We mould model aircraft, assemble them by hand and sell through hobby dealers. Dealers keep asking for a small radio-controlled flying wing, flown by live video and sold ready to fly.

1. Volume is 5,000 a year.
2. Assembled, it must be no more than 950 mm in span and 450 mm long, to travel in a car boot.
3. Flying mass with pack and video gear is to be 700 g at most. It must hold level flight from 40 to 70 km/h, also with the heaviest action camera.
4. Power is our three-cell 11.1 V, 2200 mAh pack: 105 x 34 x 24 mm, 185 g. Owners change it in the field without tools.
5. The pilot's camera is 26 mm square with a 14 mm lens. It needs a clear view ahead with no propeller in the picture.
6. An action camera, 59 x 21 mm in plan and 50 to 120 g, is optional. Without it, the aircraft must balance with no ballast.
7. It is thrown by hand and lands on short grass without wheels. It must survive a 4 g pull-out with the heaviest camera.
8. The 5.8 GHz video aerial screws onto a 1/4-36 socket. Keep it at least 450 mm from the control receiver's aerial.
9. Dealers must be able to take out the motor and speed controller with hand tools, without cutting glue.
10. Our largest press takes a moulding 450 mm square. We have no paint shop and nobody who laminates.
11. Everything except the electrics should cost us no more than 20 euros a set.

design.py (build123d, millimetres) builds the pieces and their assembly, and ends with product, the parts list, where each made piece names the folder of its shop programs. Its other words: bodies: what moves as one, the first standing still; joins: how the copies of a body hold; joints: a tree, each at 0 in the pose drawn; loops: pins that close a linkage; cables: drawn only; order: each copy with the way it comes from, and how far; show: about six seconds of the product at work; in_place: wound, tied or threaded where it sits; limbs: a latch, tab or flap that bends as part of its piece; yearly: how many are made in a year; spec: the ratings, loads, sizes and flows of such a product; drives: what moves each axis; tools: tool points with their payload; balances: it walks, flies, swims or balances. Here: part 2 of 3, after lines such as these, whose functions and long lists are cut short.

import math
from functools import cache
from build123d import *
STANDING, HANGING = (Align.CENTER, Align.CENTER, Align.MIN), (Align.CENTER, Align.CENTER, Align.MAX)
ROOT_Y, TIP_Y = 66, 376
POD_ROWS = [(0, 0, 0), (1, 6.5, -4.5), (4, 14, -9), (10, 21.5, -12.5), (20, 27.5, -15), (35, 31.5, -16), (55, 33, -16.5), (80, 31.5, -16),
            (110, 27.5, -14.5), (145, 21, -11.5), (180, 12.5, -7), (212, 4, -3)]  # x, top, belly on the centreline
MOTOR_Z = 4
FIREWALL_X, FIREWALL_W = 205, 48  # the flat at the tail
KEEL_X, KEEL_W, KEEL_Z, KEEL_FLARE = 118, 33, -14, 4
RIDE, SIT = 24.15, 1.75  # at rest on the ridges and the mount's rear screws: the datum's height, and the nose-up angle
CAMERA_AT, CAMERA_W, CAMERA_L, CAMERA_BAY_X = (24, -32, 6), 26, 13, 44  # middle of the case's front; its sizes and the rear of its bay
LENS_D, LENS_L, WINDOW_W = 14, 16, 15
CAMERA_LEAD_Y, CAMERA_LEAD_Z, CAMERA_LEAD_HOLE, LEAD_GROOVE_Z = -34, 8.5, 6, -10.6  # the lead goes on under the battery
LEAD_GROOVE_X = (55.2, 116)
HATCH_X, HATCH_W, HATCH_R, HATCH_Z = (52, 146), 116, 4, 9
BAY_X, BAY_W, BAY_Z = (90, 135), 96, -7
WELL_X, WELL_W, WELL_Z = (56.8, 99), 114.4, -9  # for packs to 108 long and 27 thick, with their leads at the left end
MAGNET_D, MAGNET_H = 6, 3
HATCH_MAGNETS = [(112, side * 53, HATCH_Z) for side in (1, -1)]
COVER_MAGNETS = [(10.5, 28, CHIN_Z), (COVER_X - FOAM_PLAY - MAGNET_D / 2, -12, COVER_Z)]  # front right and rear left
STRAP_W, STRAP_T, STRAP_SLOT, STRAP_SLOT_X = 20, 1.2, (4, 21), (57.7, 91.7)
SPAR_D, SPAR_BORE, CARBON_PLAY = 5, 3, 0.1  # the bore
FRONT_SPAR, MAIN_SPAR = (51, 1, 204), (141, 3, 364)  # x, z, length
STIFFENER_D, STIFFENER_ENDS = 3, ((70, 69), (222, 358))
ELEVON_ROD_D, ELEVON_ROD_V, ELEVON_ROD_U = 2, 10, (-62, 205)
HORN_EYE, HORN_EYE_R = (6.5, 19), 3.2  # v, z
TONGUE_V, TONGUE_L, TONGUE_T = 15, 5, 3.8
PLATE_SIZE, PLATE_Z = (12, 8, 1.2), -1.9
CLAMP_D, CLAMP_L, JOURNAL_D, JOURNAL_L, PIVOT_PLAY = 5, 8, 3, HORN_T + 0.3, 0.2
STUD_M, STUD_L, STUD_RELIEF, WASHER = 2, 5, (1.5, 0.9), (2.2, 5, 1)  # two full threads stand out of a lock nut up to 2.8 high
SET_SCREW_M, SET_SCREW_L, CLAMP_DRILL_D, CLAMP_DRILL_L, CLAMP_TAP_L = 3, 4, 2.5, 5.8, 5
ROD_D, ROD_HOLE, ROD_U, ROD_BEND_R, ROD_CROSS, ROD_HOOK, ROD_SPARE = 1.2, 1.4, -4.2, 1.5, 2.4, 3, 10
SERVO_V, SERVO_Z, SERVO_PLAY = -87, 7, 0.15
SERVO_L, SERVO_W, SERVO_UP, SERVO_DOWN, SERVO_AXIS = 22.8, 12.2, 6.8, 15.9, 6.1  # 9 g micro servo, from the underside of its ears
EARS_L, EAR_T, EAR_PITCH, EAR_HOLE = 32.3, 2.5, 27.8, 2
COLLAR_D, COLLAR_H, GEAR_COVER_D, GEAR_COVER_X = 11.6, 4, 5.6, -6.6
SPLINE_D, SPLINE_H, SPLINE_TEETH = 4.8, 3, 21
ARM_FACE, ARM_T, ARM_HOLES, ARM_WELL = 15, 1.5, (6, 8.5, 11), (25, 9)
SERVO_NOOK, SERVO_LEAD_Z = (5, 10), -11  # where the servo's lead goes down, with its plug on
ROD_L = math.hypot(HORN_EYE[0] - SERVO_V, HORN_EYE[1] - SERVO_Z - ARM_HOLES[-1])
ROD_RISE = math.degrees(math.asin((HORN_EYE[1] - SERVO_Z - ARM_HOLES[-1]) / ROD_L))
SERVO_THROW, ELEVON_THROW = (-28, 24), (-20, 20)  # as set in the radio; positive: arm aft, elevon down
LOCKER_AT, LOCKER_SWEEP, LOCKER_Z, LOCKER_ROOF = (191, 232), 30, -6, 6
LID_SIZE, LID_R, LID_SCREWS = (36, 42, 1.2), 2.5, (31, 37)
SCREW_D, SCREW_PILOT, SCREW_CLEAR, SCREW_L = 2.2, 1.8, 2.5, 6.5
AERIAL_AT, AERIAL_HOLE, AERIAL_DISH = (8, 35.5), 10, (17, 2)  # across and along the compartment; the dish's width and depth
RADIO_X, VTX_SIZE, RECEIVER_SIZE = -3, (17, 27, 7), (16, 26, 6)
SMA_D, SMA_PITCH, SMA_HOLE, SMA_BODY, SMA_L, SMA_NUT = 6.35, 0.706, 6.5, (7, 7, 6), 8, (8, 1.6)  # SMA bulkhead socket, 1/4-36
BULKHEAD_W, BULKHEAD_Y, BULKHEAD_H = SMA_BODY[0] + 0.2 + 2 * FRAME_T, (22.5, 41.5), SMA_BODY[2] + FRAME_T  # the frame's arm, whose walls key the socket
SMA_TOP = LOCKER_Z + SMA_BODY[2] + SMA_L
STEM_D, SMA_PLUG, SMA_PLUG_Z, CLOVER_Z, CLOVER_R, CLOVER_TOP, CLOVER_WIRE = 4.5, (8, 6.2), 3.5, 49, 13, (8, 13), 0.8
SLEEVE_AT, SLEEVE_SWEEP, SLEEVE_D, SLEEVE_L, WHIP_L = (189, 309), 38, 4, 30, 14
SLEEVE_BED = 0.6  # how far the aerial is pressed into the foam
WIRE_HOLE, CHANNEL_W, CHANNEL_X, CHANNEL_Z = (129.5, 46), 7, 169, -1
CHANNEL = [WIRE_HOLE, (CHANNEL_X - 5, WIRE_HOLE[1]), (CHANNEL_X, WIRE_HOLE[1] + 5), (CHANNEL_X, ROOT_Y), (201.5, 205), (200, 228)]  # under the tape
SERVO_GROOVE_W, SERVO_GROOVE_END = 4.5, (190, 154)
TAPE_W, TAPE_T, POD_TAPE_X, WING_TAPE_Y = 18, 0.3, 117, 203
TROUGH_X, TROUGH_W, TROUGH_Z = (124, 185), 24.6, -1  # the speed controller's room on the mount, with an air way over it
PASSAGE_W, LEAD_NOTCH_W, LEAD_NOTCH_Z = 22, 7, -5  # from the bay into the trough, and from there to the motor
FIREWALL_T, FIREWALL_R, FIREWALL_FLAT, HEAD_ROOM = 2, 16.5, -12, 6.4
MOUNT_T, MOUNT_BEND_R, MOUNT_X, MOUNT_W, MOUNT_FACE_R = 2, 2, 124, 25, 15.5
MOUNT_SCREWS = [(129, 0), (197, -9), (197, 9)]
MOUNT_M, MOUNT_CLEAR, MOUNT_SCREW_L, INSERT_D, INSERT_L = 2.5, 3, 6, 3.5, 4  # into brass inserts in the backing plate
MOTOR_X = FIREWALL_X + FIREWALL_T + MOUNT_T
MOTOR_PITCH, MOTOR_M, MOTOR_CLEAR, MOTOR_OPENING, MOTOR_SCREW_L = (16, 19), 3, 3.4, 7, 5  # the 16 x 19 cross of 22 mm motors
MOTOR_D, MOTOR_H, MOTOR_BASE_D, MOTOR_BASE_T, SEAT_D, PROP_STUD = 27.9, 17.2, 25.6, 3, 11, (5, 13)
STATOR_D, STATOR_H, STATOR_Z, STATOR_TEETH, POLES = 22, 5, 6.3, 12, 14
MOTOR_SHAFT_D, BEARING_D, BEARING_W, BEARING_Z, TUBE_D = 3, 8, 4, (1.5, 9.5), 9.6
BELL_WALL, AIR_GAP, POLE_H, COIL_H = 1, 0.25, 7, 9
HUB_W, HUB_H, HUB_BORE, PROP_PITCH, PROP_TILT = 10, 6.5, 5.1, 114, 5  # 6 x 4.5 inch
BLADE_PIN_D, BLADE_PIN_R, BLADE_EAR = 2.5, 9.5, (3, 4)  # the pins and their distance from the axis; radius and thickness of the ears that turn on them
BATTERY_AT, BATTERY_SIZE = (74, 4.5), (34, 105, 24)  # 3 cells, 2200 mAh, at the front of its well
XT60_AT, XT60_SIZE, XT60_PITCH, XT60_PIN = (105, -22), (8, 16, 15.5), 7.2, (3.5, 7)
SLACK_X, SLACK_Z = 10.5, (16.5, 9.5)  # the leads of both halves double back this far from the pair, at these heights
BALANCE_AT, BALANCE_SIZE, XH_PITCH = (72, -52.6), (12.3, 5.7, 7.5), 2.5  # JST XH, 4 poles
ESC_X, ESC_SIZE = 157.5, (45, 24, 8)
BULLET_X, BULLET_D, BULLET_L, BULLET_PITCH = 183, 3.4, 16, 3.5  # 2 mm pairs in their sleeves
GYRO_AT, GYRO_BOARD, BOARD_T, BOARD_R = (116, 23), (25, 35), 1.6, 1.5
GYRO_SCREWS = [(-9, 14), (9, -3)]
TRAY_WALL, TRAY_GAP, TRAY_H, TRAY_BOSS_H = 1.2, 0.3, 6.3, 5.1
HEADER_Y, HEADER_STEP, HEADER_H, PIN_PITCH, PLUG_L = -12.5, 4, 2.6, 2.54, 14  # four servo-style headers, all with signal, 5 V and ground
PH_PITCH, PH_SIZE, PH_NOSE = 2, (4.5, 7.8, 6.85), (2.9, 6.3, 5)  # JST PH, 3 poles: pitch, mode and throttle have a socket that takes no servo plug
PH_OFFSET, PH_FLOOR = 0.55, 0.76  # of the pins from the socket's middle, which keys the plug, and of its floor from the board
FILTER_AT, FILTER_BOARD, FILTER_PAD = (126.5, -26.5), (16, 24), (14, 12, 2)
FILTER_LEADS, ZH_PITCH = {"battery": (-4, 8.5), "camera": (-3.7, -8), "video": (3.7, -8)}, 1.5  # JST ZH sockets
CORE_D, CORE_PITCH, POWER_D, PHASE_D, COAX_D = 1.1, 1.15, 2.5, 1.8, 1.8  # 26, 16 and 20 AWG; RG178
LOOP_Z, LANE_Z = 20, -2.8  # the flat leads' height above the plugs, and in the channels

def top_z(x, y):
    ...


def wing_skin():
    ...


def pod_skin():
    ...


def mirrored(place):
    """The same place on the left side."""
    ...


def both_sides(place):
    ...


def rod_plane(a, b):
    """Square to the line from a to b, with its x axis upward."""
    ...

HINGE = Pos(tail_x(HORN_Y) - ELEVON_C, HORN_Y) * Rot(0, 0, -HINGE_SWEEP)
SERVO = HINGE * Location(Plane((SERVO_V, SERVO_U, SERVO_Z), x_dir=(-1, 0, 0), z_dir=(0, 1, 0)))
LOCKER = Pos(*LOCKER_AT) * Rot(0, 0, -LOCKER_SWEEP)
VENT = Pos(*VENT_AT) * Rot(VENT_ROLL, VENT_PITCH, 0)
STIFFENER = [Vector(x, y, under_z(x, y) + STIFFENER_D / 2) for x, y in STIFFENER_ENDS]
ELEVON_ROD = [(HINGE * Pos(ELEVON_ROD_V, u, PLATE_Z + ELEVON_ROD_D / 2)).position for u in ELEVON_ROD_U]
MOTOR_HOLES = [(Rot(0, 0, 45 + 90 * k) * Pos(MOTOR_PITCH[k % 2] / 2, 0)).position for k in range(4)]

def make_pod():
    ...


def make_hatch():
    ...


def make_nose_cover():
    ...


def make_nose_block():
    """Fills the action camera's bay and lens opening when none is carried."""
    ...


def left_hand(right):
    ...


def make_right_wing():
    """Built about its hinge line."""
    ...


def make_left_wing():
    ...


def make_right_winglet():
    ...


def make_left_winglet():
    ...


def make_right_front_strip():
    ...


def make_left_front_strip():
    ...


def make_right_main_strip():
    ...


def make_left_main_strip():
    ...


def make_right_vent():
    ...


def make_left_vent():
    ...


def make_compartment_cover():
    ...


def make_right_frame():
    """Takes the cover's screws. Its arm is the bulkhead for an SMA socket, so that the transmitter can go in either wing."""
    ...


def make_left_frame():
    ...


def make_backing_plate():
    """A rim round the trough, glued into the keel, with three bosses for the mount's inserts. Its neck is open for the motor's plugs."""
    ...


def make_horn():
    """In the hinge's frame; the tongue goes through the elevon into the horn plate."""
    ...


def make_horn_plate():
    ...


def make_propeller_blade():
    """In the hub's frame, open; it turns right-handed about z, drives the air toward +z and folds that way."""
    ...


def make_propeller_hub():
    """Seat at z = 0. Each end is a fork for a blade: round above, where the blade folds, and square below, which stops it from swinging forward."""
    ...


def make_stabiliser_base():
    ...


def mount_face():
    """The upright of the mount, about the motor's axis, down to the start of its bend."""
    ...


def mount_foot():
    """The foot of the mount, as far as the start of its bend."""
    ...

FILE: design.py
def make_motor_mount():
    with BuildPart() as mount:
        extrude(Pos(0, 0, KEEL_Z - MOUNT_T) * mount_foot(), MOUNT_T, dir=(0, 0, 1))
        extrude(Plane.YZ.offset(MOTOR_X - MOUNT_T) * Pos(0, MOTOR_Z) * mount_face(), MOUNT_T, dir=(1, 0, 0))
        with BuildSketch(*[Plane.XZ.offset(y) for y in (LEAD_NOTCH_W / 2, -MOUNT_W / 2)]):
            with Locations((MOTOR_X - MOUNT_T - MOUNT_BEND_R, KEEL_Z + MOUNT_BEND_R)):
                Circle(MOUNT_BEND_R + MOUNT_T)
                Circle(MOUNT_BEND_R, mode=Mode.SUBTRACT)
                Rectangle(10, 10, align=(Align.MIN, Align.MAX), mode=Mode.INTERSECT)
        extrude(amount=(MOUNT_W - LEAD_NOTCH_W) / 2)
    return mount.part


def make_firewall():
    """Spreads the thrust over the foam; the heads of the motor's screws lie in it."""
    with BuildPart() as firewall:
        with BuildSketch():
            Circle(FIREWALL_R)
            with Locations((0, FIREWALL_FLAT - MOTOR_Z)):
                Rectangle(2 * FIREWALL_R, 5, align=(Align.CENTER, Align.MAX), mode=Mode.SUBTRACT)
                SlotOverall(2 * (LEAD_NOTCH_Z - FIREWALL_FLAT), LEAD_NOTCH_W, rotation=90, mode=Mode.SUBTRACT)
            with Locations(*MOTOR_HOLES):
                Circle(HEAD_ROOM / 2, mode=Mode.SUBTRACT)
        extrude(amount=FIREWALL_T)
    return firewall.part


def make_pushrod():
    """The Z-bend crosses the servo arm along y at x = 0; the long leg runs along +x at y = 0."""
    across = 2 * ROD_BEND_R + ROD_CROSS
    with BuildPart() as rod:
        with BuildLine() as path:
            FilletPolyline((ROD_L + ROD_SPARE, 0), (0, 0), (0, -across), (-ROD_BEND_R - ROD_HOOK, -across), radius=ROD_BEND_R)
        with BuildSketch(Plane.YZ.offset(ROD_L + ROD_SPARE)):
            Circle(ROD_D / 2)
        sweep(path=path.line)
    return rod.part


def make_rod_clamp():
    """Shoulder at z = 0, journal and stud above it; a set screw in the barrel bites on the pushrod."""
    r, relief, top = CLAMP_D / 2, STUD_RELIEF[0] / 2, JOURNAL_L + STUD_L
    point = CLAMP_DRILL_D / 2 / math.tan(math.radians(59))
    with BuildPart() as clamp:
        with BuildSketch(Plane.XZ):
            Polygon((0, CLAMP_DRILL_L + point - CLAMP_L), (CLAMP_DRILL_D / 2, CLAMP_DRILL_L - CLAMP_L), (CLAMP_DRILL_D / 2, CLAMP_TAP_L - CLAMP_L),
                    (SET_SCREW_M / 2, CLAMP_TAP_L - CLAMP_L), (SET_SCREW_M / 2, -CLAMP_L), (r, -CLAMP_L), (r, -0.3), (r - 0.3, 0), (JOURNAL_D / 2, 0),
                    (JOURNAL_D / 2, JOURNAL_L), (relief, JOURNAL_L), (relief, JOURNAL_L + STUD_RELIEF[1]), (STUD_M / 2, JOURNAL_L + STUD_RELIEF[1]),
                    (STUD_M / 2, top - 0.3), (STUD_M / 2 - 0.3, top), (0, top), align=None)
        revolve(axis=Axis.Z)
        with Locations((0, 0, ROD_U + JOURNAL_L / 2)):
            Cylinder((ROD_D + 0.1) / 2, 2 * CLAMP_D, rotation=(0, 90, 0), mode=Mode.SUBTRACT)
    return clamp.part


# Circuit boards, bare
def make_stabiliser():
    with BuildPart() as board:
        with BuildSketch():
            RectangleRounded(*GYRO_BOARD, BOARD_R)
            with Locations(*GYRO_SCREWS):
                Circle(SCREW_CLEAR / 2, mode=Mode.SUBTRACT)
        extrude(amount=BOARD_T)
    return board.part


def make_video_filter():
    with BuildPart() as board:
        with BuildSketch():
            RectangleRounded(*FILTER_BOARD, BOARD_R)
        extrude(amount=BOARD_T)
    return board.part


# Bought: motor
def make_motor_base():
    with BuildPart() as base:
        with BuildSketch():
            Circle(MOTOR_BASE_D / 2)
            with PolarLocations(MOTOR_BASE_D / 2, 4):
                Circle(MOTOR_BASE_D / 6, mode=Mode.SUBTRACT)
            with Locations(*MOTOR_HOLES):
                Circle(MOTOR_M / 2, mode=Mode.SUBTRACT)
        extrude(amount=MOTOR_BASE_T)
        Cylinder(TUBE_D / 2, BEARING_Z[1] + BEARING_W, align=STANDING)
        Cylinder(BEARING_D / 2 - 0.7, MOTOR_H, align=STANDING, mode=Mode.SUBTRACT)
        with Locations((0, 0, BEARING_Z[0] + BEARING_W)):
            Cylinder(BEARING_D / 2, 10, align=HANGING, mode=Mode.SUBTRACT)
        with Locations((0, 0, BEARING_Z[1])):
            Cylinder(BEARING_D / 2, 10, align=STANDING, mode=Mode.SUBTRACT)
    return base.part


def make_motor_bearing():
    with BuildPart() as bearing:
        Cylinder(BEARING_D / 2, BEARING_W, align=STANDING)
        Cylinder(MOTOR_SHAFT_D / 2 + 0.02, BEARING_W, align=STANDING, mode=Mode.SUBTRACT)
        with BuildSketch(Plane.XY, Plane.XY.offset(BEARING_W - 0.2)):
            Circle(BEARING_D / 2 - 0.7)
            Circle(MOTOR_SHAFT_D / 2 + 0.7, mode=Mode.SUBTRACT)
        extrude(amount=0.2, mode=Mode.SUBTRACT)  # shields
    return bearing.part


def make_motor_stator():
    with BuildPart() as stator:
        with BuildSketch(Plane.XY.offset(STATOR_Z)):
            Circle(STATOR_D / 2)
            Circle(STATOR_D / 2 - 0.8, mode=Mode.SUBTRACT)
            with PolarLocations(STATOR_D / 2, STATOR_TEETH, 180 / STATOR_TEETH):
                Rectangle(3, 1.2, mode=Mode.SUBTRACT)
            with PolarLocations((STATOR_D + TUBE_D) / 4, STATOR_TEETH):
                Rectangle((STATOR_D - TUBE_D) / 2 - 0.6, 1.4)
            Circle(TUBE_D / 2 + 1.2)
            Circle(TUBE_D / 2, mode=Mode.SUBTRACT)
        extrude(amount=STATOR_H)
    return stator.part


def make_motor_coil():
    with BuildPart() as coil:
        for x, width in ((TUBE_D / 2 + 1.3, 2.6), (STATOR_D / 2 - 1.3, 4.4)):
            with BuildSketch(Plane.YZ.offset(x)), Locations((0, STATOR_Z + STATOR_H / 2)):
                RectangleRounded(width, COIL_H, 1.2)
        loft()
        with Locations((0, 0, STATOR_Z)):
            Box(STATOR_D, 1.4, STATOR_H, align=STANDING, mode=Mode.SUBTRACT)
    return coil.part


def make_motor_bell():
    roof = MOTOR_H - 2.5
    with BuildPart() as bell:
        with BuildSketch(Plane.XY.offset(MOTOR_BASE_T + 0.5)):
            Circle(MOTOR_D / 2)
            Circle(MOTOR_D / 2 - BELL_WALL, mode=Mode.SUBTRACT)
        extrude(amount=roof - MOTOR_BASE_T - 0.5)
        with BuildSketch(Plane.XY.offset(roof)):
            Circle(MOTOR_D / 2)
            with PolarLocations((SEAT_D + STATOR_D) / 4 + 0.5, 6):
                RectangleRounded(5, 5, 1, mode=Mode.SUBTRACT)
        extrude(amount=1.5)
        chamfer(bell.edges().group_by(Axis.Z)[-1].sort_by(SortBy.LENGTH)[-1], 0.8)
        with Locations((0, 0, roof)):
            Cylinder(SEAT_D / 2, MOTOR_H - roof, align=STANDING)
            Cylinder(MOTOR_SHAFT_D / 2 + 0.6, roof - BEARING_Z[1] - BEARING_W - 0.05, align=HANGING)
            Cylinder(MOTOR_SHAFT_D / 2, roof - 0.3, align=HANGING)
        with Locations((0, 0, BEARING_Z[0] - 0.05)):
            Cylinder(MOTOR_SHAFT_D / 2 + 1, 0.5, align=HANGING)  # circlip
        with Locations((0, 0, MOTOR_H)):
            Cylinder(PROP_STUD[0] / 2, PROP_STUD[1], align=STANDING)
        chamfer(bell.edges().group_by(Axis.Z)[-1], 0.5)
    return bell.part


def make_motor_magnet():
    with BuildPart() as magnet:
        with BuildSketch(Plane.XY.offset(STATOR_Z + (STATOR_H - POLE_H) / 2)):
            Circle(MOTOR_D / 2 - BELL_WALL)
            Circle(STATOR_D / 2 + AIR_GAP, mode=Mode.SUBTRACT)
            Rectangle(MOTOR_D, 4, align=(Align.MIN, Align.CENTER), mode=Mode.INTERSECT)
        extrude(amount=POLE_H)
    return magnet.part


# Bought: servo
def make_servo_case():
    middle = SERVO_AXIS - SERVO_L / 2
    with BuildPart() as case:
        with BuildSketch(Plane.XY.offset(-SERVO_DOWN)), Locations((middle, 0)):
            RectangleRounded(SERVO_L, SERVO_W, 0.6)
        extrude(amount=SERVO_UP + SERVO_DOWN)
        with BuildSketch(Plane.XY.offset(SERVO_UP - 3), Plane.XY.offset(5.5 - SERVO_DOWN)), Locations((middle, 0)):
            Rectangle(SERVO_L + 1, SERVO_W + 1)
            Rectangle(SERVO_L - 0.5, SERVO_W - 0.5, mode=Mode.SUBTRACT)
        extrude(amount=0.25, mode=Mode.SUBTRACT)  # seams between lid, middle and floor
        with BuildSketch(), Locations((middle, 0)):
            RectangleRounded(EARS_L, SERVO_W, 1)
            with GridLocations(EAR_PITCH, 0, 2, 1):
                Circle(EAR_HOLE / 2, mode=Mode.SUBTRACT)
        extrude(amount=EAR_T)
        with BuildSketch(Plane.XY.offset(SERVO_UP)):
            Circle(COLLAR_D / 2)
            with Locations((GEAR_COVER_X, 0)):
                Circle(GEAR_COVER_D / 2)
        extrude(amount=COLLAR_H)
        with Locations((0, 0, SERVO_UP + COLLAR_H)):
            Hole(SPLINE_D / 2 + 0.05, COLLAR_H)
    return case.part


def make_servo_output():
    top = SERVO_UP + COLLAR_H + SPLINE_H
    with BuildPart() as output:
        with Locations((0, 0, top)):
            Cylinder(SPLINE_D / 2, SPLINE_H + COLLAR_H - 0.05, align=HANGING)
            with PolarLocations(SPLINE_D / 2, SPLINE_TEETH):
                Box(0.5, 0.3, SPLINE_H - 0.4, align=HANGING, mode=Mode.SUBTRACT)
    return output.part


def make_servo_arm():
    low = SERVO_UP + COLLAR_H + 0.5
    with BuildPart() as arm:
        with Locations((0, 0, low)):
            Cylinder(SPLINE_D / 2 + 1.2, ARM_FACE - low, align=STANDING)
        with BuildSketch(Plane.XY.offset(ARM_FACE - ARM_T)):
            Polygon((2.8, 0), (2, ARM_HOLES[-1] + 0.5), (-2, ARM_HOLES[-1] + 0.5), (-2.8, 0), align=None)
            with Locations((0, ARM_HOLES[-1] + 0.5)):
                Circle(2)
            with Locations(*[(0, y) for y in ARM_HOLES]):
                Circle(ROD_HOLE / 2, mode=Mode.SUBTRACT)
        extrude(amount=ARM_T)
        with Locations((0, 0, low)):
            Cylinder(SPLINE_D / 2 + 0.03, SPLINE_H - 0.5, align=STANDING, mode=Mode.SUBTRACT)
        with Locations((0, 0, ARM_FACE)):
            Cylinder(1.8, 1, align=STANDING)  # the head of its screw
        with Locations((0, 0, ARM_FACE + 1)), PolarLocations(0, 2, 0, 180):
            Box(2.4, 0.5, 1.2, mode=Mode.SUBTRACT)
    return arm.part


# Bought: electrics
def sleeved(size, radius):
    """A unit in shrink sleeve, lying on z = 0."""
    with BuildPart() as unit:
        Box(*size, align=STANDING)
        fillet(unit.edges(), radius)
    return unit.part


def make_battery():
    return sleeved(BATTERY_SIZE, 2.5)


def make_speed_controller():
    return sleeved(ESC_SIZE, 1.5)


def make_receiver():
    return sleeved(RECEIVER_SIZE, 1.2)


def make_video_transmitter():
    width, length, height = VTX_SIZE
    with BuildPart() as unit:
        Box(width, length, height, align=STANDING)
        fillet(unit.edges().filter_by(Axis.Z), 1)
        with GridLocations(2.5, 0, 5, 1):
            Box(1.2, length - 6, 1.5, align=STANDING, mode=Mode.SUBTRACT)  # cooling ribs
    return unit.part


def make_camera():
    """The front of its case is at z = 0; the lens looks along +z."""
    with BuildPart() as camera:
        with BuildSketch():
            RectangleRounded(CAMERA_W, CAMERA_W, 2)
        extrude(amount=-CAMERA_L)
        Cylinder(LENS_D / 2 - 1, LENS_L, align=STANDING)
        Cylinder(LENS_D / 2, 4, align=STANDING)
        with Locations((0, 0, LENS_L)):
            Cylinder(LENS_D / 2, 5, align=HANGING)
            Cone(LENS_D / 2 - 3, LENS_D / 2 - 1, 1.2, align=HANGING, mode=Mode.SUBTRACT)
    return camera.part


def xt60(pins):
    """Half of an XT60 pair, on edge, with its mating face at y = 0."""
    with BuildPart() as half:
        Box(*XT60_SIZE, align=(Align.CENTER, Align.MIN, Align.CENTER))
        chamfer(half.edges().filter_by(Axis.Y).group_by(Axis.Z)[-1], 2.5)  # the key
        with BuildSketch(Plane.XZ), GridLocations(0, XT60_PITCH, 1, 2):
            Circle(XT60_PIN[0] / 2)
        extrude(amount=XT60_PIN[1] if pins else -XT60_PIN[1], mode=Mode.ADD if pins else Mode.SUBTRACT)
    return half.part


def make_battery_socket():
    return xt60(False)


def make_battery_plug():
    return xt60(True)


def make_servo_plug():
    with BuildPart() as plug:
        Box(PIN_PITCH, 3 * PIN_PITCH, PLUG_L, align=STANDING)
        chamfer(plug.edges().filter_by(Axis.Z).group_by(Axis.X)[-1], 0.5)  # the key
        with GridLocations(0, PIN_PITCH, 1, 3):
            Box(0.8, 0.8, 7, align=STANDING, mode=Mode.SUBTRACT)
    return plug.part


def make_signal_plug():
    """Its contacts lie on x = 0; its nose goes into the socket."""
    with BuildPart() as plug:
        with Locations((-PH_OFFSET, 0)):
            Box(*PH_NOSE, align=STANDING)
        chamfer(plug.edges().group_by(Axis.Z)[0], 0.3)
        with Locations((-PH_OFFSET, 0, PH_NOSE[2])):
            Box(*PH_SIZE[:2], PH_SIZE[2] - PH_NOSE[2], align=STANDING)
        with GridLocations(0, PH_PITCH, 1, 3):
            Box(0.8, 0.8, PH_NOSE[2], align=STANDING, mode=Mode.SUBTRACT)
    return plug.part


def make_balance_plug():
    with BuildPart() as plug:
        Box(*BALANCE_SIZE, align=STANDING)
        chamfer(plug.edges().filter_by(Axis.Z).group_by(Axis.Y)[0], 1)  # the key
        with GridLocations(XH_PITCH, 0, 4, 1):
            Box(0.8, 0.8, 5, align=STANDING, mode=Mode.SUBTRACT)
    return plug.part


def make_phase_plug():
    """A mated bullet pair along z."""
    with BuildPart() as pair:
        Cylinder(BULLET_D / 2, BULLET_L, align=STANDING)
        chamfer(pair.edges().filter_by(GeomType.CIRCLE), 0.6)
        with Locations((0, 0, 0.65 * BULLET_L)):
            Torus(BULLET_D / 2, 0.2, mode=Mode.SUBTRACT)  # where the two sleeves meet
    return pair.part


def make_antenna_socket():
    with BuildPart() as socket:
        Box(*SMA_BODY, align=STANDING)
        with Locations((0, 0, SMA_BODY[2])):
            Cylinder(SMA_D / 2, SMA_L, align=STANDING)
        chamfer(socket.edges().group_by(Axis.Z)[-1], 0.4)
        with Locations((0, -SMA_BODY[1] / 2, SMA_BODY[2] / 2)):
            Cylinder(1.5, 6, rotation=(90, 0, 0), align=STANDING)
    return socket.part


def make_socket_nut():
    with BuildPart() as nut:
        with BuildSketch():
            RegularPolygon(SMA_NUT[0] / 2, 6, major_radius=False)
            Circle(SMA_D / 2, mode=Mode.SUBTRACT)
        extrude(amount=SMA_NUT[1])
    return nut.part


def make_antenna_lobe():
    """A quarter turn of wire from a level arm up to the next slanted one."""
    with BuildPart() as lobe:
        with BuildLine() as path:
            arc = ThreePointArc((CLOVER_R - 0.6, 0, CLOVER_Z + 1), (0.77 * CLOVER_R, 0.6 * CLOVER_R, CLOVER_Z + 0.75 * CLOVER_TOP[1]), (0, CLOVER_TOP[0], CLOVER_Z + CLOVER_TOP[1]))
        with BuildSketch(Plane(arc @ 0, z_dir=arc % 0)):
            Circle(CLOVER_WIRE / 2)
        sweep(path=path.line)
    return lobe.part


def make_video_antenna():
    """A cloverleaf on a stiff stem; z as in the airframe. The plug's nut is moulded into the stem, by which it is screwed on and off."""
    with BuildPart() as antenna:
        with Locations((0, 0, SMA_PLUG_Z)):
            Cylinder(SMA_PLUG[0] / 2, SMA_PLUG[1], align=STANDING)
            chamfer(antenna.edges().group_by(Axis.Z)[-1], 1)
            Cylinder(STEM_D / 2, CLOVER_Z + 3 - SMA_PLUG_Z, align=STANDING)
            Cylinder(SMA_D / 2, SMA_TOP - SMA_PLUG_Z, align=STANDING, mode=Mode.SUBTRACT)
        with BuildPart(mode=Mode.PRIVATE) as arm:
            with BuildSketch(Plane.XZ), Locations((0, CLOVER_Z)):
                Polygon((1, -4), (CLOVER_R, -0.5), (CLOVER_R, 1.5), (4, 1.5), (CLOVER_TOP[0] + 1, CLOVER_TOP[1]), (CLOVER_TOP[0] - 1, CLOVER_TOP[1] + 0.8), (1, 3), align=None)
            extrude(amount=1, both=True)
        with PolarLocations(0, 4):
            add(arm.part)
            add(make_antenna_lobe(), mode=Mode.SUBTRACT)
    return antenna.part


def make_receiver_aerial():
    with BuildPart() as aerial:
        Cylinder(SLEEVE_D / 2, SLEEVE_L)
        chamfer(aerial.edges().filter_by(GeomType.CIRCLE), 0.8)
        Cylinder(0.5, SLEEVE_L / 2 + WHIP_L, align=STANDING)
    return aerial.part


# Bought: strap, tape, carbon and fasteners
def make_battery_strap():
    """Round the battery and through the belly."""
    belly = min(row[2] for row in POD_ROWS)
    height = WELL_Z + BATTERY_SIZE[2] - belly
    with BuildPart() as strap:
        with BuildSketch(Plane.XZ), Locations((BATTERY_AT[0], belly + height / 2)):
            RectangleRounded(BATTERY_SIZE[0] + 2 * STRAP_T, height + 2 * STRAP_T, 1 + STRAP_T)
            RectangleRounded(BATTERY_SIZE[0], height, 1, mode=Mode.SUBTRACT)
        extrude(amount=STRAP_W / 2, both=True)
    return strap.part


def laid_tape(outline, skin):
    """Tape pressed onto the underside of a skin."""
    with BuildPart() as tape:
        with BuildSketch():
            Polygon(*outline, align=None)
        extrude(amount=-20)
        add(Pos(0, 0, -TAPE_T) * skin, mode=Mode.INTERSECT)
        add(skin, mode=Mode.SUBTRACT)
    return tape.part


def make_right_wing_tape():
    (x0, y0), (x1, y1), half = *CHANNEL[3:5], TAPE_W / 2
    return laid_tape([(x0 - half, y0 + 0.1), (x0 + half, y0 + 0.1), (x1 + half, WING_TAPE_Y - 3), (x1 - half - 2, WING_TAPE_Y)], wing_skin())


def make_left_wing_tape():
    return left_hand(make_right_wing_tape())


def make_right_pod_tape():
    y, half = WIRE_HOLE[1] + 1, TAPE_W / 2
    return laid_tape([(POD_TAPE_X, y - half + 3), (POD_TAPE_X + 12, y - half), (CHANNEL_X + half, y - half), (CHANNEL_X + half, ROOT_Y - 0.1),
                      (CHANNEL_X - half + 3, ROOT_Y - 0.1), (CHANNEL_X - half, y + half), (POD_TAPE_X, y + half)], pod_skin())


def make_left_pod_tape():
    return left_hand(make_right_pod_tape())


def make_foam_pad():
    with BuildPart() as pad:
        Box(*FILTER_PAD, align=STANDING)
    return pad.part


def carbon(d, length, bore=0):
    with BuildPart() as member:
        Cylinder(d / 2, length, align=STANDING)
        chamfer(member.edges().filter_by(GeomType.CIRCLE), 0.3)
        if bore:
            Cylinder(bore / 2, length, align=STANDING, mode=Mode.SUBTRACT)
    return member.part


def make_front_spar():
    return carbon(SPAR_D, FRONT_SPAR[2], SPAR_BORE)


def make_main_spar():
    return carbon(SPAR_D, MAIN_SPAR[2], SPAR_BORE)


def make_wing_stiffener():
    return carbon(STIFFENER_D, (STIFFENER[1] - STIFFENER[0]).length)


def make_elevon_rod():
    return carbon(ELEVON_ROD_D, ELEVON_ROD_U[1] - ELEVON_ROD_U[0])


def make_magnet():
    with BuildPart() as magnet:
        Cylinder(MAGNET_D / 2, MAGNET_H, align=STANDING)
        chamfer(magnet.edges().filter_by(GeomType.CIRCLE), 0.2)
    return magnet.part


def make_tapping_screw():
    with BuildPart() as screw:
        with BuildSketch(Plane.XZ):
            Polygon((0, -SCREW_L), (0.2, -SCREW_L), (SCREW_D / 2, 1.8 - SCREW_L), (SCREW_D / 2, 0), (2.1, 0), (2.1, 1), (1.4, 1.8), (0, 1.8), align=None)
        revolve(axis=Axis.Z)
        with Locations((0, 0, 1.8)), PolarLocations(0, 2, 0, 180):
            Box(2.2, 0.5, 2, mode=Mode.SUBTRACT)
    return screw.part


def make_mount_screw():
    with BuildPart() as screw:
        with BuildSketch(Plane.XZ):
            Polygon((0, -MOUNT_SCREW_L), (0.95, -MOUNT_SCREW_L), (MOUNT_M / 2, 0.3 - MOUNT_SCREW_L), (MOUNT_M / 2, 0), (2.5, 0), (2.5, 0.9), (1.45, 2.1), (0, 2.1), align=None)
        revolve(axis=Axis.Z)
        with Locations((0, 0, 2.1)), PolarLocations(0, 2, 0, 180):
            Box(2.6, 0.6, 2.4, mode=Mode.SUBTRACT)
    return screw.part


def make_mount_insert():
    with BuildPart() as insert:
        Cylinder(INSERT_D / 2, INSERT_L, align=HANGING)
        Cylinder(MOUNT_M / 2, INSERT_L, align=HANGING, mode=Mode.SUBTRACT)
    return insert.part


def make_motor_screw():
    with BuildPart() as screw:
        with BuildSketch(Plane.XZ):
            Polygon((0, -MOTOR_SCREW_L), (1.15, -MOTOR_SCREW_L), (MOTOR_M / 2, 0.35 - MOTOR_SCREW_L), (MOTOR_M / 2, 0), (2.85, 0), (2.85, 0.25), (2.3, 1.1), (1.3, 1.65), (0, 1.65), align=None)
        revolve(axis=Axis.Z)
        with BuildSketch(Plane.XY.offset(0.6)):
            RegularPolygon(1, 6, major_radius=False)
        extrude(amount=2, mode=Mode.SUBTRACT)
    return screw.part


def make_set_screw():
    with BuildPart() as screw:
        Cylinder(SET_SCREW_M / 2, SET_SCREW_L, align=HANGING)
        chamfer(screw.edges().group_by(Axis.Z)[0], 0.35)
        with BuildSketch():
            RegularPolygon(0.75, 6, major_radius=False)
        extrude(amount=-1.5, mode=Mode.SUBTRACT)
    return screw.part


def lock_nut(m, flats, hexagon, height):
    with BuildPart() as nut:
        with BuildSketch():
            RegularPolygon(flats / 2, 6, major_radius=False)
        extrude(amount=hexagon)
        with Locations((0, 0, hexagon)):
            Cone(0.47 * flats, 0.4 * flats, height - hexagon, align=STANDING)
        Cylinder(m / 2, height, align=STANDING, mode=Mode.SUBTRACT)
    return nut.part


def make_blade_pin():
    with BuildPart() as pin:
        Cylinder(BLADE_PIN_D / 2, HUB_W)
        chamfer(pin.edges().filter_by(GeomType.CIRCLE), 0.2)
    return pin.part


def make_propeller_nut():
    return lock_nut(PROP_STUD[0], 8, 4.7, 6.2)


def make_clamp_washer():
    with BuildPart() as washer:
        Cylinder(WASHER[1] / 2, WASHER[2], align=STANDING)
        Cylinder(WASHER[0] / 2, WASHER[2], align=STANDING, mode=Mode.SUBTRACT)
    return washer.part


def make_clamp_nut():
    return lock_nut(STUD_M, 4, 1.6, 2.2)


def lead(d, finish, *corners, bend=3.2):
    """A cable of the airframe through corners, each rounded to bend x d."""
    points = [(AIR * Pos(p)).position for p in corners]
    ways = [(b - a).normalized() for a, b in zip(points, points[1:])]
    through = [(points[0], ways[0])]
    for corner, before, after in zip(points[1:], ways, ways[1:]):
        reach = bend * d * math.tan(math.radians(before.get_angle(after)) / 2)
        through += [(corner - before * reach, before), (corner + after * reach, after)]
    through.append((points[-1], ways[-1]))
    return {"d": d, "finish": finish, "through": [["airframe", list(p), list(way)] for p, way in through]}


# Places
AIR = Pos(0, 0, RIDE) * Rot(0, SIT, 0)
SIDES = {"right": 1, "left": -1}
HINGES = [AIR * place for place in both_sides(HINGE)]
SERVOS = [AIR * place for place in both_sides(SERVO)]
ARMS = [SERVOS[0], SERVOS[1] * Rot(0, 0, 180)]
LOCKERS = [AIR * place for place in both_sides(LOCKER)]
RODS = [hinge * Pos(SERVO_V, side * ROD_U, SERVO_Z + ARM_HOLES[-1]) * Rot(0, -ROD_RISE, 0) * Rot(90 - 90 * side, 0, 0) for hinge, side in zip(HINGES, (1, -1))]
CLAMPS = [hinge * Pos(HORN_EYE[0], -side * JOURNAL_L / 2, HORN_EYE[1]) * Rot(0, -ROD_RISE, 0) * Rot(-90 * side, 0, 0) for hinge, side in zip(HINGES, (1, -1))]
THRUST_LINE = AIR * Location(Plane.YZ) * Pos(0, MOTOR_Z)
MOTOR = THRUST_LINE * Pos(0, 0, MOTOR_X)
PROPELLER = MOTOR * Pos(0, 0, MOTOR_H) * Rot(0, 0, PROP_TILT)
BLADES = [PROPELLER * at for at in PolarLocations(0, 2)]
FOLDED = Pos(BLADE_PIN_R, 0, HUB_H / 2) * Rot(0, -90, 0) * Pos(-BLADE_PIN_R, 0, -HUB_H / 2)  # a blade at rest, straight aft
GYRO = AIR * Pos(*GYRO_AT, BAY_Z)
HEADERS = [(k * HEADER_STEP, HEADER_Y) for k in range(-2, 3)]  # receiver twice, right servo, left servo, speed controller
PLUG_Z, PH_Z = TRAY_BOSS_H + BOARD_T + HEADER_H, TRAY_BOSS_H + BOARD_T + PH_FLOOR
XT60 = AIR * Pos(*XT60_AT, BAY_Z + XT60_SIZE[2] / 2)
BULLET_Z = KEEL_Z + BULLET_D / 2
SOCKET = LOCKERS[1] * Pos(AERIAL_AT[0], -AERIAL_AT[1], LOCKER_Z) * Rot(0, 0, 180)
ANTENNA = AIR * Pos((mirrored(LOCKER) * Pos(AERIAL_AT[0], -AERIAL_AT[1])).position)
SLEEVE_WAY = Vector(-math.cos(math.radians(SLEEVE_SWEEP)), math.sin(math.radians(SLEEVE_SWEEP)))
SLEEVE_ENDS = [Vector(p.X, p.Y, top_z(p.X, p.Y) + SLEEVE_D / 2 - SLEEVE_BED) for p in (Vector(SLEEVE_AT) + SLEEVE_WAY * k for k in (-0.5, 0.5))]
SLEEVE = Location(rod_plane(*SLEEVE_ENDS))

if __name__ == "__main__":
    magnet, screw, horn, horn_plate, plug = make_magnet(), make_tapping_screw(), make_horn(), make_horn_plate(), make_servo_plug()
    lid, stiffener, elevon_rod = make_compartment_cover(), make_wing_stiffener(), make_elevon_rod()
    case, output, arm, pushrod, clamp = make_servo_case(), make_servo_output(), make_servo_arm(), make_pushrod(), make_rod_clamp()
    bearing, coil, pole, motor_screw = make_motor_bearing(), make_motor_coil(), make_motor_magnet(), make_motor_screw()
    set_screw, washer, clamp_nut, lobe, pad = make_set_screw(), make_clamp_washer(), make_clamp_nut(), make_antenna_lobe(), make_foam_pad()
    mount_screw, mount_insert, phase_plug = make_mount_screw(), make_mount_insert(), make_phase_plug()
    blade, blade_pin = make_propeller_blade(), make_blade_pin()
    assembly = Compound(children=[
        AIR * make_pod(),  # Pod-1
        HINGES[0] * make_right_wing(),  # Right wing-1
        HINGES[1] * make_left_wing(),  # Left wing-1
        AIR * make_right_winglet(),  # Right winglet-1
        AIR * make_left_winglet(),  # Left winglet-1
        AIR * make_hatch(),  # Hatch-1
        AIR * make_nose_cover(),  # Nose cover-1
        AIR * make_nose_block(),  # Nose block-1
        AIR * make_right_front_strip(),  # Right front spar strip-1
        AIR * make_left_front_strip(),  # Left front spar strip-1
        AIR * make_right_main_strip(),  # Right main spar strip-1
        AIR * make_left_main_strip(),  # Left main spar strip-1
        AIR * Pos(FRONT_SPAR[0], FRONT_SPAR[2] / 2, FRONT_SPAR[1]) * Rot(90, 0, 0) * make_front_spar(),  # Front spar-1
        AIR * Pos(MAIN_SPAR[0], MAIN_SPAR[2] / 2, MAIN_SPAR[1]) * Rot(90, 0, 0) * make_main_spar(),  # Main spar-1
        *[AIR * place * stiffener for place in both_sides(Location(rod_plane(*STIFFENER)))],  # Wing stiffener
        *[AIR * place * elevon_rod for place in both_sides(Location(rod_plane(*ELEVON_ROD)))],  # Elevon rod
        AIR * VENT * make_right_vent(),  # Right vent-1
        AIR * mirrored(VENT) * make_left_vent(),  # Left vent-1
        *[AIR * Pos(x, y, z - low) * magnet for low in (MAGNET_H, 0) for x, y, z in HATCH_MAGNETS + COVER_MAGNETS],  # Magnet
        LOCKERS[0] * Pos(0, 0, LOCKER_Z) * make_right_frame(),  # Right compartment frame-1
        LOCKERS[1] * Pos(0, 0, LOCKER_Z) * make_left_frame(),  # Left compartment frame-1
        *[place * Pos(0, 0, LOCKER_Z) * lid for place in LOCKERS],  # Compartment cover

        *[place * Pos(0, 0, LOCKER_Z - LID_SIZE[2]) * at * Rot(180, 0, 0) * screw for place in LOCKERS for at in GridLocations(*LID_SCREWS, 2, 2)],  # Cover screw
        AIR * make_right_wing_tape(),  # Right wing tape-1
        AIR * make_left_wing_tape(),  # Left wing tape-1
        AIR * make_right_pod_tape(),  # Right pod tape-1
        AIR * make_left_pod_tape(),  # Left pod tape-1
        *[place * case for place in SERVOS],  # Servo case
        *[place * output for place in ARMS],  # Servo output
        *[place * arm for place in ARMS],  # Servo arm
        *[place * pushrod for place in RODS],  # Pushrod
        *[place * horn for place in HINGES],  # Horn
        *[place * Pos(TONGUE_V, 0, PLATE_Z) * horn_plate for place in HINGES],  # Horn plate
        *[place * clamp for place in CLAMPS],  # Rod clamp
        *[place * Pos(0, 0, JOURNAL_L) * washer for place in CLAMPS],  # Clamp washer
        *[place * Pos(0, 0, JOURNAL_L + WASHER[2]) * clamp_nut for place in CLAMPS],  # Clamp nut
        *[place * Pos(0, 0, ROD_U + JOURNAL_L / 2 - ROD_D / 2 - SET_SCREW_L) * Rot(180, 0, 0) * set_screw for place in CLAMPS],  # Set screw
        AIR * Pos(0, 0, KEEL_Z) * make_backing_plate(),  # Backing plate-1
        THRUST_LINE * Pos(0, 0, FIREWALL_X) * make_firewall(),  # Firewall-1
        AIR * make_motor_mount(),  # Motor mount-1
        *[AIR * Pos(x, y, KEEL_Z - MOUNT_T) * Rot(180, 0, 0) * mount_screw for x, y in MOUNT_SCREWS],  # Mount screw
        *[AIR * Pos(x, y, KEEL_Z) * Rot(180, 0, 0) * mount_insert for x, y in MOUNT_SCREWS],  # Mount insert
        *[MOTOR * Pos(at.X, at.Y, -MOUNT_T) * Rot(180, 0, 0) * motor_screw for at in MOTOR_HOLES],  # Motor screw
        MOTOR * make_motor_base(),  # Motor base-1
        MOTOR * make_motor_stator(),  # Motor stator-1
        *[MOTOR * at * coil for at in PolarLocations(0, STATOR_TEETH)],  # Motor coil
        *[MOTOR * Pos(0, 0, z) * bearing for z in BEARING_Z],  # Motor bearing
        MOTOR * make_motor_bell(),  # Motor bell-1
        *[MOTOR * at * pole for at in PolarLocations(0, POLES)],  # Motor magnet
        PROPELLER * make_propeller_hub(),  # Propeller hub-1
        *[place * FOLDED * blade for place in BLADES],  # Propeller blade
        *[place * Pos(BLADE_PIN_R, 0, HUB_H / 2) * Rot(90, 0, 0) * blade_pin for place in BLADES],  # Blade pin
        MOTOR * Pos(0, 0, MOTOR_H + HUB_H) * make_propeller_nut(),  # Propeller nut-1
        AIR * Pos(ESC_X, 0, KEEL_Z) * make_speed_controller(),  # Speed controller-1
        *[AIR * Pos(BULLET_X, k * BULLET_PITCH, BULLET_Z) * Rot(0, 90, 0) * phase_plug for k in (-1, 0, 1)],  # Phase plug
        AIR * Pos(*BATTERY_AT, WELL_Z) * make_battery(),  # Battery-1
        AIR * Pos(*BALANCE_AT, WELL_Z) * make_balance_plug(),  # Balance plug-1
        AIR * make_battery_strap(),  # Battery strap-1
        XT60 * make_battery_socket(),  # Battery socket-1
        XT60 * Rot(0, 0, 180) * make_battery_plug(),  # Battery plug-1
        GYRO * make_stabiliser_base(),  # Stabiliser base-1
        GYRO * Pos(0, 0, TRAY_BOSS_H) * make_stabiliser(),  # Stabiliser-1
        *[GYRO * Pos(x, y, TRAY_BOSS_H + BOARD_T) * screw for x, y in GYRO_SCREWS],  # Board screw
        GYRO * Pos(*HEADERS[0], PH_Z) * make_signal_plug(),  # Signal plug-1
        *[GYRO * Pos(x, y, PLUG_Z) * plug for x, y in HEADERS[1:]],  # Servo plug
        AIR * Pos(*FILTER_AT, BAY_Z) * pad,  # Foam pad-1
        AIR * Pos(*FILTER_AT, BAY_Z + FILTER_PAD[2]) * make_video_filter(),  # Video filter-1
        AIR * Pos(CAMERA_AT) * Rot(0, -90, 0) * make_camera(),  # Camera-1
        LOCKERS[0] * Pos(RADIO_X, 0, LOCKER_ROOF - RECEIVER_SIZE[2]) * make_receiver(),  # Receiver-1
        AIR * SLEEVE * make_receiver_aerial(),  # Receiver aerial-1
        LOCKERS[1] * Pos(RADIO_X, 0, LOCKER_ROOF - VTX_SIZE[2]) * make_video_transmitter(),  # Video transmitter-1
        SOCKET * make_antenna_socket(),  # Antenna socket-1
        SOCKET * Pos(0, 0, BULKHEAD_H) * make_socket_nut(),  # Socket nut-1
        ANTENNA * Rot(0, 0, 45) * make_video_antenna(),  # Video antenna-1
        *[ANTENNA * at * lobe for at in PolarLocations(0, 4, 45)],  # Antenna lobe
    ])


def copies(name, count, first=1):
    return [f"{name}-{k}" for k in range(first, first + count)]


def made(folder, material, finish):
    return {"folder": folder, "material": material, "finish": finish}


def bought(name, material, finish, grams, **more):
    return {"bought": name, "material": material, "finish": finish, "grams": grams, **more}


def way_of(place, *way):
    return list((place * Pos(way)).position - place.position)


def thread(male, d, pitch, x, y, z0, z1):
    return {"male": male, "d": d, "pitch": pitch, "from": [x, y, z0], "to": [x, y, z1]}


def flat_lead(colours, *stations):
    """Cores side by side. Each station is a corner of the middle core and the step from there to the next core."""
    middle = (len(colours) - 1) / 2
    return [lead(CORE_D, f"{colour} plastic", *(Vector(at) + Vector(step) * (k - middle) for at, step in stations)) for k, colour in enumerate(colours)]


def beside(x=0, y=0, z=0):
    return Vector(x, y, z) * CORE_PITCH


def lane(side, place, corners):
    """Stations of a lead on edge in the wire channel, so many places toward the outside of the pod."""
    path = [Vector(p) for p in CHANNEL]
    lefts = [Vector(0, 0, 1).cross(b - a).normalized() for a, b in zip(path, path[1:])]
    mitres = [(a + b) / (1 + a.dot(b)) for a, b in zip(lefts[:1] + lefts, lefts + lefts[-1:])]
    return [((p.X, side * p.Y, LANE_Z), beside(z=1)) for p in (at + mitre * (place * CORE_PITCH) for at, mitre in zip(path, mitres))][:corners]


def from_plug(k):
    """Up out of a plug on the stabiliser."""
    x, y = GYRO_AT[0] + HEADERS[k][0], GYRO_AT[1] + HEADER_Y
    top, pitch = (PLUG_Z + PLUG_L, PIN_PITCH) if k else (PH_Z + PH_SIZE[2], PH_PITCH)
    return [((x, y, BAY_Z + top), (0, pitch, 0)), ((x, y, LOOP_Z), (CORE_PITCH, pitch, 0))]


def to_channel(k, side, place):
    """From a plug, down the side of the bay and aft."""
    x, y = GYRO_AT[0] + HEADERS[k][0], side * (WIRE_HOLE[1] - 2 + place * CORE_PITCH)
    return [*from_plug(k), ((x, side * (GYRO_AT[1] - 3), LOOP_Z), beside(1)), ((x, y, 4), beside(1)), ((x, y, LANE_Z), beside(1, 0, 1)), ((max(x + 7, WIRE_HOLE[0] - 3), y, LANE_Z), beside(z=1)),
            ((BAY_X[1] + 2, side * (WIRE_HOLE[1] + place * CORE_PITCH), LANE_Z), beside(z=1))]


def servo_lead(k, side):
    """Leaves the channel by the groove, rises in the nook and turns into the servo."""
    place = both_sides(SERVO)[side < 0]
    riser, inlet = [(place * Pos(SERVO_AXIS + x, 0, SERVO_LEAD_Z)).position for x in (SERVO_NOOK[0] - 1.3, 0)]
    step, fork = Plane(place).z_dir * CORE_PITCH, Vector(SERVO_GROOVE_END[0] - 1.5, side * (SERVO_GROOVE_END[1] + 0.7), LANE_Z)
    ahead = (Vector(riser.X, riser.Y, LANE_Z) - fork).normalized()
    return flat_lead(SERVO_CORES, *to_channel(k, side, 1), *lane(side, 1, 4)[1:], (fork, beside(z=1)), (fork + ahead * 8, beside(z=1)), ((riser.X, riser.Y, LANE_Z), step), (riser, step), (inlet, step))


def to_radio(side, place, width):
    """The rest of the channel, and up to the side of the unit in the compartment."""
    end = in_locker(RADIO_X + width / 2, 8 - 2 * place, LOCKER_ROOF / 2)
    return [*lane(side, place, len(CHANNEL))[1:], ((end[0], side * end[1], end[2]), beside(z=1))]


def in_locker(across, out, z):
    return tuple((LOCKER * Pos(across, out, z)).position)


def on_filter(name, z=None, aside=0):
    return FILTER_AT[0] + FILTER_LEADS[name][0] + aside, FILTER_AT[1] + FILTER_LEADS[name][1], BAY_Z + FILTER_PAD[2] + BOARD_T if z is None else z


def pack_lead(colour, z, high, pole):
    """Out of the pack's left end, along behind it, and back into the socket."""
    turn, x, y = 3.22 * POWER_D, XT60_AT[0] - SLACK_X, XT60_AT[1] + XT60_SIZE[1]
    start = SLACK_Z[1] + 1.5 * (1 + pole)
    return lead(POWER_D, f"{colour} rubber", (x - 2 * turn, PACK_END, start), (x - 2 * turn, PACK_END - turn, start), (x, PACK_END - turn, start), (x, XT60_AT[1] - 12, start),
                (x, XT60_AT[1] + 8, high), (x, y + turn, high), (XT60_AT[0], y + turn, z), (XT60_AT[0], y, z))


def supply_lead(colour, z, high, pole):
    """Out of the plug, back to the middle of the bay, and down into the trough."""
    turn, x, y = 3.22 * POWER_D, XT60_AT[0] + SLACK_X, XT60_AT[1] - XT60_SIZE[1]
    pad = 1.4 * pole - 6
    return lead(POWER_D, f"{colour} rubber", (XT60_AT[0], y, z), (XT60_AT[0], y - turn, z), (x, y - turn, high), (x, y + 4, high), (x, pad, 1.5 * pole - 1.5),
                (TROUGH_X[0] + 3, pad, BAY_Z + 2.7), (ESC_FRONT, pad, ESC_Z))


def video_tap(colour, pole):
    """From the controller's supply pads up into the filter's socket."""
    (x, y, z), pad = on_filter("battery", aside=pole * ZH_PITCH / 2), 0.6 * pole - 10.2
    return lead(CORE_D, f"{colour} plastic", (ESC_FRONT, pad, ESC_Z), (x, pad, BAY_Z + 5), (x, pad, 6.5), (x, y, 6.5), (x, y, z))


def phase_leads(k):
    """From the controller to a bullet pair, and from there through the notch into the motor."""
    y, end = k * BULLET_PITCH, BULLET_X + BULLET_L
    return [lead(PHASE_D, "black rubber", (ESC_REAR, y, BULLET_Z), (BULLET_X, y, BULLET_Z)),
            lead(PHASE_D, "black rubber", (end, y, BULLET_Z), (end + 2, y, BULLET_Z), (FIREWALL_X, 2 * k, LEAD_NOTCH_Z - 4.5), (MOTOR_X + STATOR_Z - 1, 1.8 * k, LEAD_NOTCH_Z - 0.4))]


FOAM = "#b9bcba plastic"
MOTOR_NAME = "2205 outrunner, brushless motor, 2300 rpm/V, 27 A, counter-clockwise, M5 stud"
SERVO_NAME = "9 g analogue servo with short arm, 260:1 plastic gears, 4.8 V 0.7 A, 0.15 N m"
ANTENNA_NAME = "cloverleaf antenna 5.8 GHz, with its SMA plug fast in the stem"
TAPE = "self-adhesive cloth tape, cut to length"
POLE_Z = [BAY_Z + (XT60_SIZE[2] + side * XT60_PITCH) / 2 for side in (1, -1)]
ESC_Z, ESC_FRONT, ESC_REAR = KEEL_Z + ESC_SIZE[2] - 2.3, ESC_X - ESC_SIZE[0] / 2, ESC_X + ESC_SIZE[0] / 2
SERVO_CORES, VIDEO_CORES, SOCKET_STEP = ("#5a3216", "red", "orange"), ("black", "red", "yellow"), (ZH_PITCH, 0, 0)
PACK_END = BATTERY_AT[1] - BATTERY_SIZE[1] / 2
ESC_PLUG_X = GYRO_AT[0] + HEADERS[4][0]
LEAD_DOWN, LEAD_UP, LEAD_LOW = WELL_X[0] - 0.5, LEAD_GROOVE_X[1] - 2, LEAD_GROOVE_Z + 0.8
UNDER_PACK = [(CAMERA_AT[0] + CAMERA_L, HATCH_Z - 1.3), (LEAD_DOWN, HATCH_Z - 1.3), (LEAD_DOWN, LEAD_LOW), (LEAD_UP, LEAD_LOW), (LEAD_UP, 6.5)]
POLES_OF_PACK = list(zip(("red", "black"), POLE_Z, SLACK_Z, (1, -1)))
MOTOR_FIXED = ["Motor base-1", "Motor stator-1", *copies("Motor coil", STATOR_TEETH), *copies("Motor bearing", 2)]
MOTOR_TURNING = ["Motor bell-1", *copies("Motor magnet", POLES)]
UP, DOWN, AFT, FORWARD = way_of(AIR, 0, 0, 1), way_of(AIR, 0, 0, -1), way_of(AIR, 1, 0, 0), way_of(AIR, -1, 0, 0)
EACH_SIDE = [(k + 1, name, side, HINGES[k]) for k, (name, side) in enumerate(SIDES.items())]

product = {
    "name": "Sky Shadow FPV flying wing",
    "yearly": 5000,
    "pieces": {
        **{name: made(name.lower().replace(" ", "_"), "foam", FOAM) for name in (
            "Pod", "Right wing", "Left wing", "Right winglet", "Left winglet", "Hatch", "Nose cover", "Nose block",
            "Right front spar strip", "Left front spar strip", "Right main spar strip", "Left main spar strip")},
        "Right vent": made("right_vent", "ABS", "black plastic"),
        "Left vent": made("left_vent", "ABS", "black plastic"),
        "Compartment cover": made("compartment_cover", "ABS", "black plastic"),
        "Right compartment frame": made("right_compartment_frame", "ABS", "black plastic"),
        "Left compartment frame": made("left_compartment_frame", "ABS", "black plastic"),
        "Stabiliser base": made("stabiliser_base", "ABS", "black plastic"),
        "Horn": made("horn", "PA6", "white plastic"),
        "Horn plate": made("horn_plate", "PA6", "white plastic"),
        "Propeller hub": made("propeller_hub", "PA6-GF30", "#26282c plastic"),
        "Propeller blade": made("propeller_blade", "PA6-GF30", "#26282c plastic"),
        "Motor mount": made("motor_mount", "aluminium 5052-H32", "black anodised"),
        "Firewall": made("firewall", "plywood", "plywood"),
        "Backing plate": made("backing_plate", "ABS", FOAM),
        "Pushrod": made("pushrod", "stainless spring steel 301", "stainless steel"),
        "Rod clamp": {**made("rod_clamp", "brass C360", "nickel"), "threads": [thread(True, STUD_M, 0.4, 0, 0, JOURNAL_L + STUD_RELIEF[1], JOURNAL_L + STUD_L),
                                                                                thread(False, SET_SCREW_M, 0.5, 0, 0, -CLAMP_L, CLAMP_TAP_L - CLAMP_L)]},
        "Stabiliser": made("stabiliser", "FR4", "green"),
        "Video filter": made("video_filter", "FR4", "green"),
        "Front spar": bought("pultruded carbon tube 5 x 3 x 204", "carbon fibre", "black plastic", 4),
        "Main spar": bought("pultruded carbon tube 5 x 3 x 364", "carbon fibre", "black plastic", 7.1),
        "Wing stiffener": bought("pultruded carbon rod 3 x 327", "carbon fibre", "black plastic", 3.6),
        "Elevon rod": bought("pultruded carbon rod 2 x 267", "carbon fibre", "black plastic", 1.3),
        "Motor base": bought(MOTOR_NAME, "aluminium 7075", "black anodised", 3.4, threads=[thread(False, MOTOR_M, 0.5, at.X, at.Y, 0, MOTOR_BASE_T) for at in MOTOR_HOLES]),
        "Motor stator": bought(MOTOR_NAME, "silicon steel", "steel", 6),
        "Motor coil": bought(MOTOR_NAME, "copper", "copper", 0.45),
        "Motor bearing": bought(MOTOR_NAME, "bearing steel", "steel", 0.8),
        "Motor bell": bought(MOTOR_NAME, "aluminium and steel", "black anodised", 8.4, threads=[thread(True, PROP_STUD[0], 0.8, 0, 0, MOTOR_H, MOTOR_H + PROP_STUD[1])]),
        "Motor magnet": bought(MOTOR_NAME, "neodymium", "nickel", 0.3),
        "Servo case": bought(SERVO_NAME, "pa6, glass-filled", "black plastic", 8.3),
        "Servo output": bought(SERVO_NAME, "pom", "white plastic", 0.3),
        "Servo arm": bought(SERVO_NAME, "pom", "white plastic", 0.4),
        "Speed controller": bought("brushless speed controller 30 A, 2 to 4 cells, with 5 V 3 A regulator, brake and low-voltage cut-off", "circuit board in sleeve", "red plastic", 22),
        "Battery": bought("battery, lithium polymer flight pack 3S 11.1 V 2200 mAh 25C", "lithium polymer cells in sleeve", "#e6c619 plastic", 185),
        "Battery socket": bought("XT60 female connector 60 A", "nylon and brass", "yellow plastic", 3.5),
        "Battery plug": bought("XT60 male connector 60 A", "nylon and brass", "yellow plastic", 3.5),
        "Balance plug": bought("JST XH plug, 4 poles, on the pack's balance lead", "nylon and brass", "white plastic", 0.4),
        "Phase plug": bought("bullet connector pair 2 mm, 30 A, sleeved", "brass in sleeve", "black plastic", 0.5),
        "Servo plug": bought("servo plug, 3 poles, 2.54 mm, 3 A", "nylon and brass", "black plastic", 0.4),
        "Signal plug": bought("JST PH plug, 3 poles, 2 mm, 2 A", "nylon and brass", "white plastic", 0.2),
        "Battery strap": bought("hook-and-loop strap 20 x 200", "fabric", "#e01830 fabric", 3),
        "Camera": bought("FPV camera 700 TVL, 26 x 26, 5 to 17 V 1 W", "plastic and glass", "black plastic", 15),
        "Receiver": bought("radio control receiver 2.4 GHz, 6 channels, 5 V 0.3 W", "circuit board in sleeve", "#1d3f9c plastic", 7),
        "Receiver aerial": bought("sleeve dipole aerial 2.4 GHz", "brass in sleeve", "#2c2e33 plastic", 1.5),
        "Video transmitter": bought("video transmitter 5.8 GHz 200 mW, 7 to 24 V 2.4 W, with heat sink", "aluminium", "aluminium", 12),
        "Antenna socket": bought("SMA right-angle bulkhead socket", "brass", "brass", 4, threads=[thread(True, SMA_D, SMA_PITCH, 0, 0, SMA_BODY[2], SMA_BODY[2] + SMA_L)]),
        "Socket nut": bought("SMA bulkhead nut 1/4-36, 8 across flats", "brass", "brass", 0.3, threads=[thread(False, SMA_D, SMA_PITCH, 0, 0, 0, SMA_NUT[1])]),
        "Video antenna": bought(ANTENNA_NAME, "plastic and brass", "#d8282d plastic", 9, threads=[thread(False, SMA_D, SMA_PITCH, 0, 0, SMA_PLUG_Z, SMA_TOP)]),
        "Antenna lobe": bought(ANTENNA_NAME, "tinned copper", "nickel", 0.1),
        **{f"{side} {part} tape": bought(TAPE, "fabric", "#1e2026 fabric", grams) for side in ("Right", "Left") for part, grams in (("wing", 0.7), ("pod", 0.4))},
        "Foam pad": bought("double-sided foam tape 2 mm", "foam", "white plastic", 0.1),
        "Magnet": {"bought": "MAGNET 6x3"},
        "Cover screw": {"bought": "TAPPING 2.2x6.5"},
        "Mount screw": {"bought": "ISO7045 M2.5x6"},
        "Mount insert": {"bought": "INSERT M2.5x4"},
        "Board screw": {"bought": "TAPPING 2.2x6.5"},
        "Motor screw": {"bought": "ISO7380 M3x5"},  # these and the set screws go in with thread locker
        "Set screw": {"bought": "ISO4026 M3x4"},
        "Clamp washer": bought("flat spacing washer 2.2 x 5 x 1", "steel", "blackened steel", 0.1),
        "Clamp nut": {"bought": "ISO10511 M2", "finish": "blackened steel"},
        "Blade pin": bought("steel pin 2.5 x 10", "steel", "steel", 0.4),
        "Propeller nut": {"bought": "ISO7040 M5", "finish": "blackened steel"},
    },
    "bodies": {
        "airframe": ["Pod-1"],
        "propeller": [*MOTOR_TURNING, "Propeller hub-1", *copies("Blade pin", 2), "Propeller nut-1"],
        **{f"blade {k}": [f"Propeller blade-{k}"] for k in (1, 2)},
        **{f"{name} servo arm": [f"Servo output-{k}", f"Servo arm-{k}"] for k, name, _, _ in EACH_SIDE},
        **{f"{name} pushrod": [f"Pushrod-{k}", f"Rod clamp-{k}", f"Clamp washer-{k}", f"Clamp nut-{k}", f"Set screw-{k}"] for k, name, _, _ in EACH_SIDE},
    },
    "joins": [
        *[[copy, "Pod-1", "glue"] for copy in ("Front spar-1", "Main spar-1", "Right wing-1", "Left wing-1", "Backing plate-1", "Firewall-1",
                                               "Stabiliser base-1", "Foam pad-1", "Camera-1", "Right pod tape-1", "Left pod tape-1", *copies("Magnet", 4))],
        *[[copy, f"{name.title()} wing-1", "glue"] for k, name, _, _ in EACH_SIDE for copy in (
            *(f"{name.title()} {piece}-1" for piece in ("winglet", "front spar strip", "main spar strip", "wing tape", "compartment frame")), "Front spar-1", "Main spar-1",
            *(f"{piece}-{k}" for piece in ("Wing stiffener", "Elevon rod", "Servo case", "Horn", "Horn plate")))],
        *[[f"Horn-{k}", f"Horn plate-{k}", "glue"] for k, _, _, _ in EACH_SIDE],
        *[[copy, "Hatch-1", "glue"] for copy in ("Right vent-1", "Left vent-1", *copies("Magnet", 2, 5))],
        *[[f"Magnet-{k}", f"Magnet-{k + 4}", "magnet"] for k in (1, 2, 3, 4)],
        *[[copy, "Nose cover-1", "glue"] for copy in copies("Magnet", 2, 7)],
        *[[copy, "Backing plate-1", "press"] for copy in copies("Mount insert", 3)],  # set with heat
        *[[copy, "Propeller hub-1", "press"] for copy in copies("Blade pin", 2)],
        ["Speed controller-1", "Motor mount-1", "glue"],
        *[[copy, "Motor mount-1", "rests"] for copy in copies("Phase plug", 3)],
        ["Video filter-1", "Foam pad-1", "glue"],
        ["Receiver-1", "Right wing-1", "glue"],
        ["Receiver aerial-1", "Right wing-1", "glue"],
        ["Video transmitter-1", "Left wing-1", "glue"],
        ["Battery strap-1", "Battery-1", "tie"],
        ["Battery strap-1", "Pod-1", "tie"],
        ["Battery socket-1", "Battery plug-1", "press"],  # held by its slit pins, and pulled apart by hand
        ["Battery plug-1", "Pod-1", "rests"],
        ["Balance plug-1", "Pod-1", "rests"],
    ],
    "joints": [
        {"name": "propeller", "type": "hinge", "on": "airframe", "moves": "propeller", "at": list(MOTOR.position), "axis": AFT},
        *[{"name": f"blade {k}", "type": "hinge", "on": "propeller", "moves": f"blade {k}", "at": list((place * Pos(BLADE_PIN_R, 0, HUB_H / 2)).position),
           "axis": way_of(place, 0, -1, 0), "range": [-90, 0]} for k, place in enumerate(BLADES, 1)],  # from open to straight aft
        *[{"name": f"{name} servo", "type": "hinge", "on": "airframe", "moves": f"{name} servo arm", "at": list((ARMS[k - 1] * Pos(0, 0, SERVO_UP + COLLAR_H)).position),
           "axis": way_of(hinge, 0, 1, 0), "range": list(SERVO_THROW)} for k, name, _, hinge in EACH_SIDE],
        *[{"name": f"{name} pushrod", "type": "hinge", "on": f"{name} servo arm", "moves": f"{name} pushrod",
           "at": list((ARMS[k - 1] * Pos(0, ARM_HOLES[-1], ARM_FACE - ARM_T / 2)).position), "axis": way_of(hinge, 0, 1, 0)} for k, name, _, hinge in EACH_SIDE],
    ],
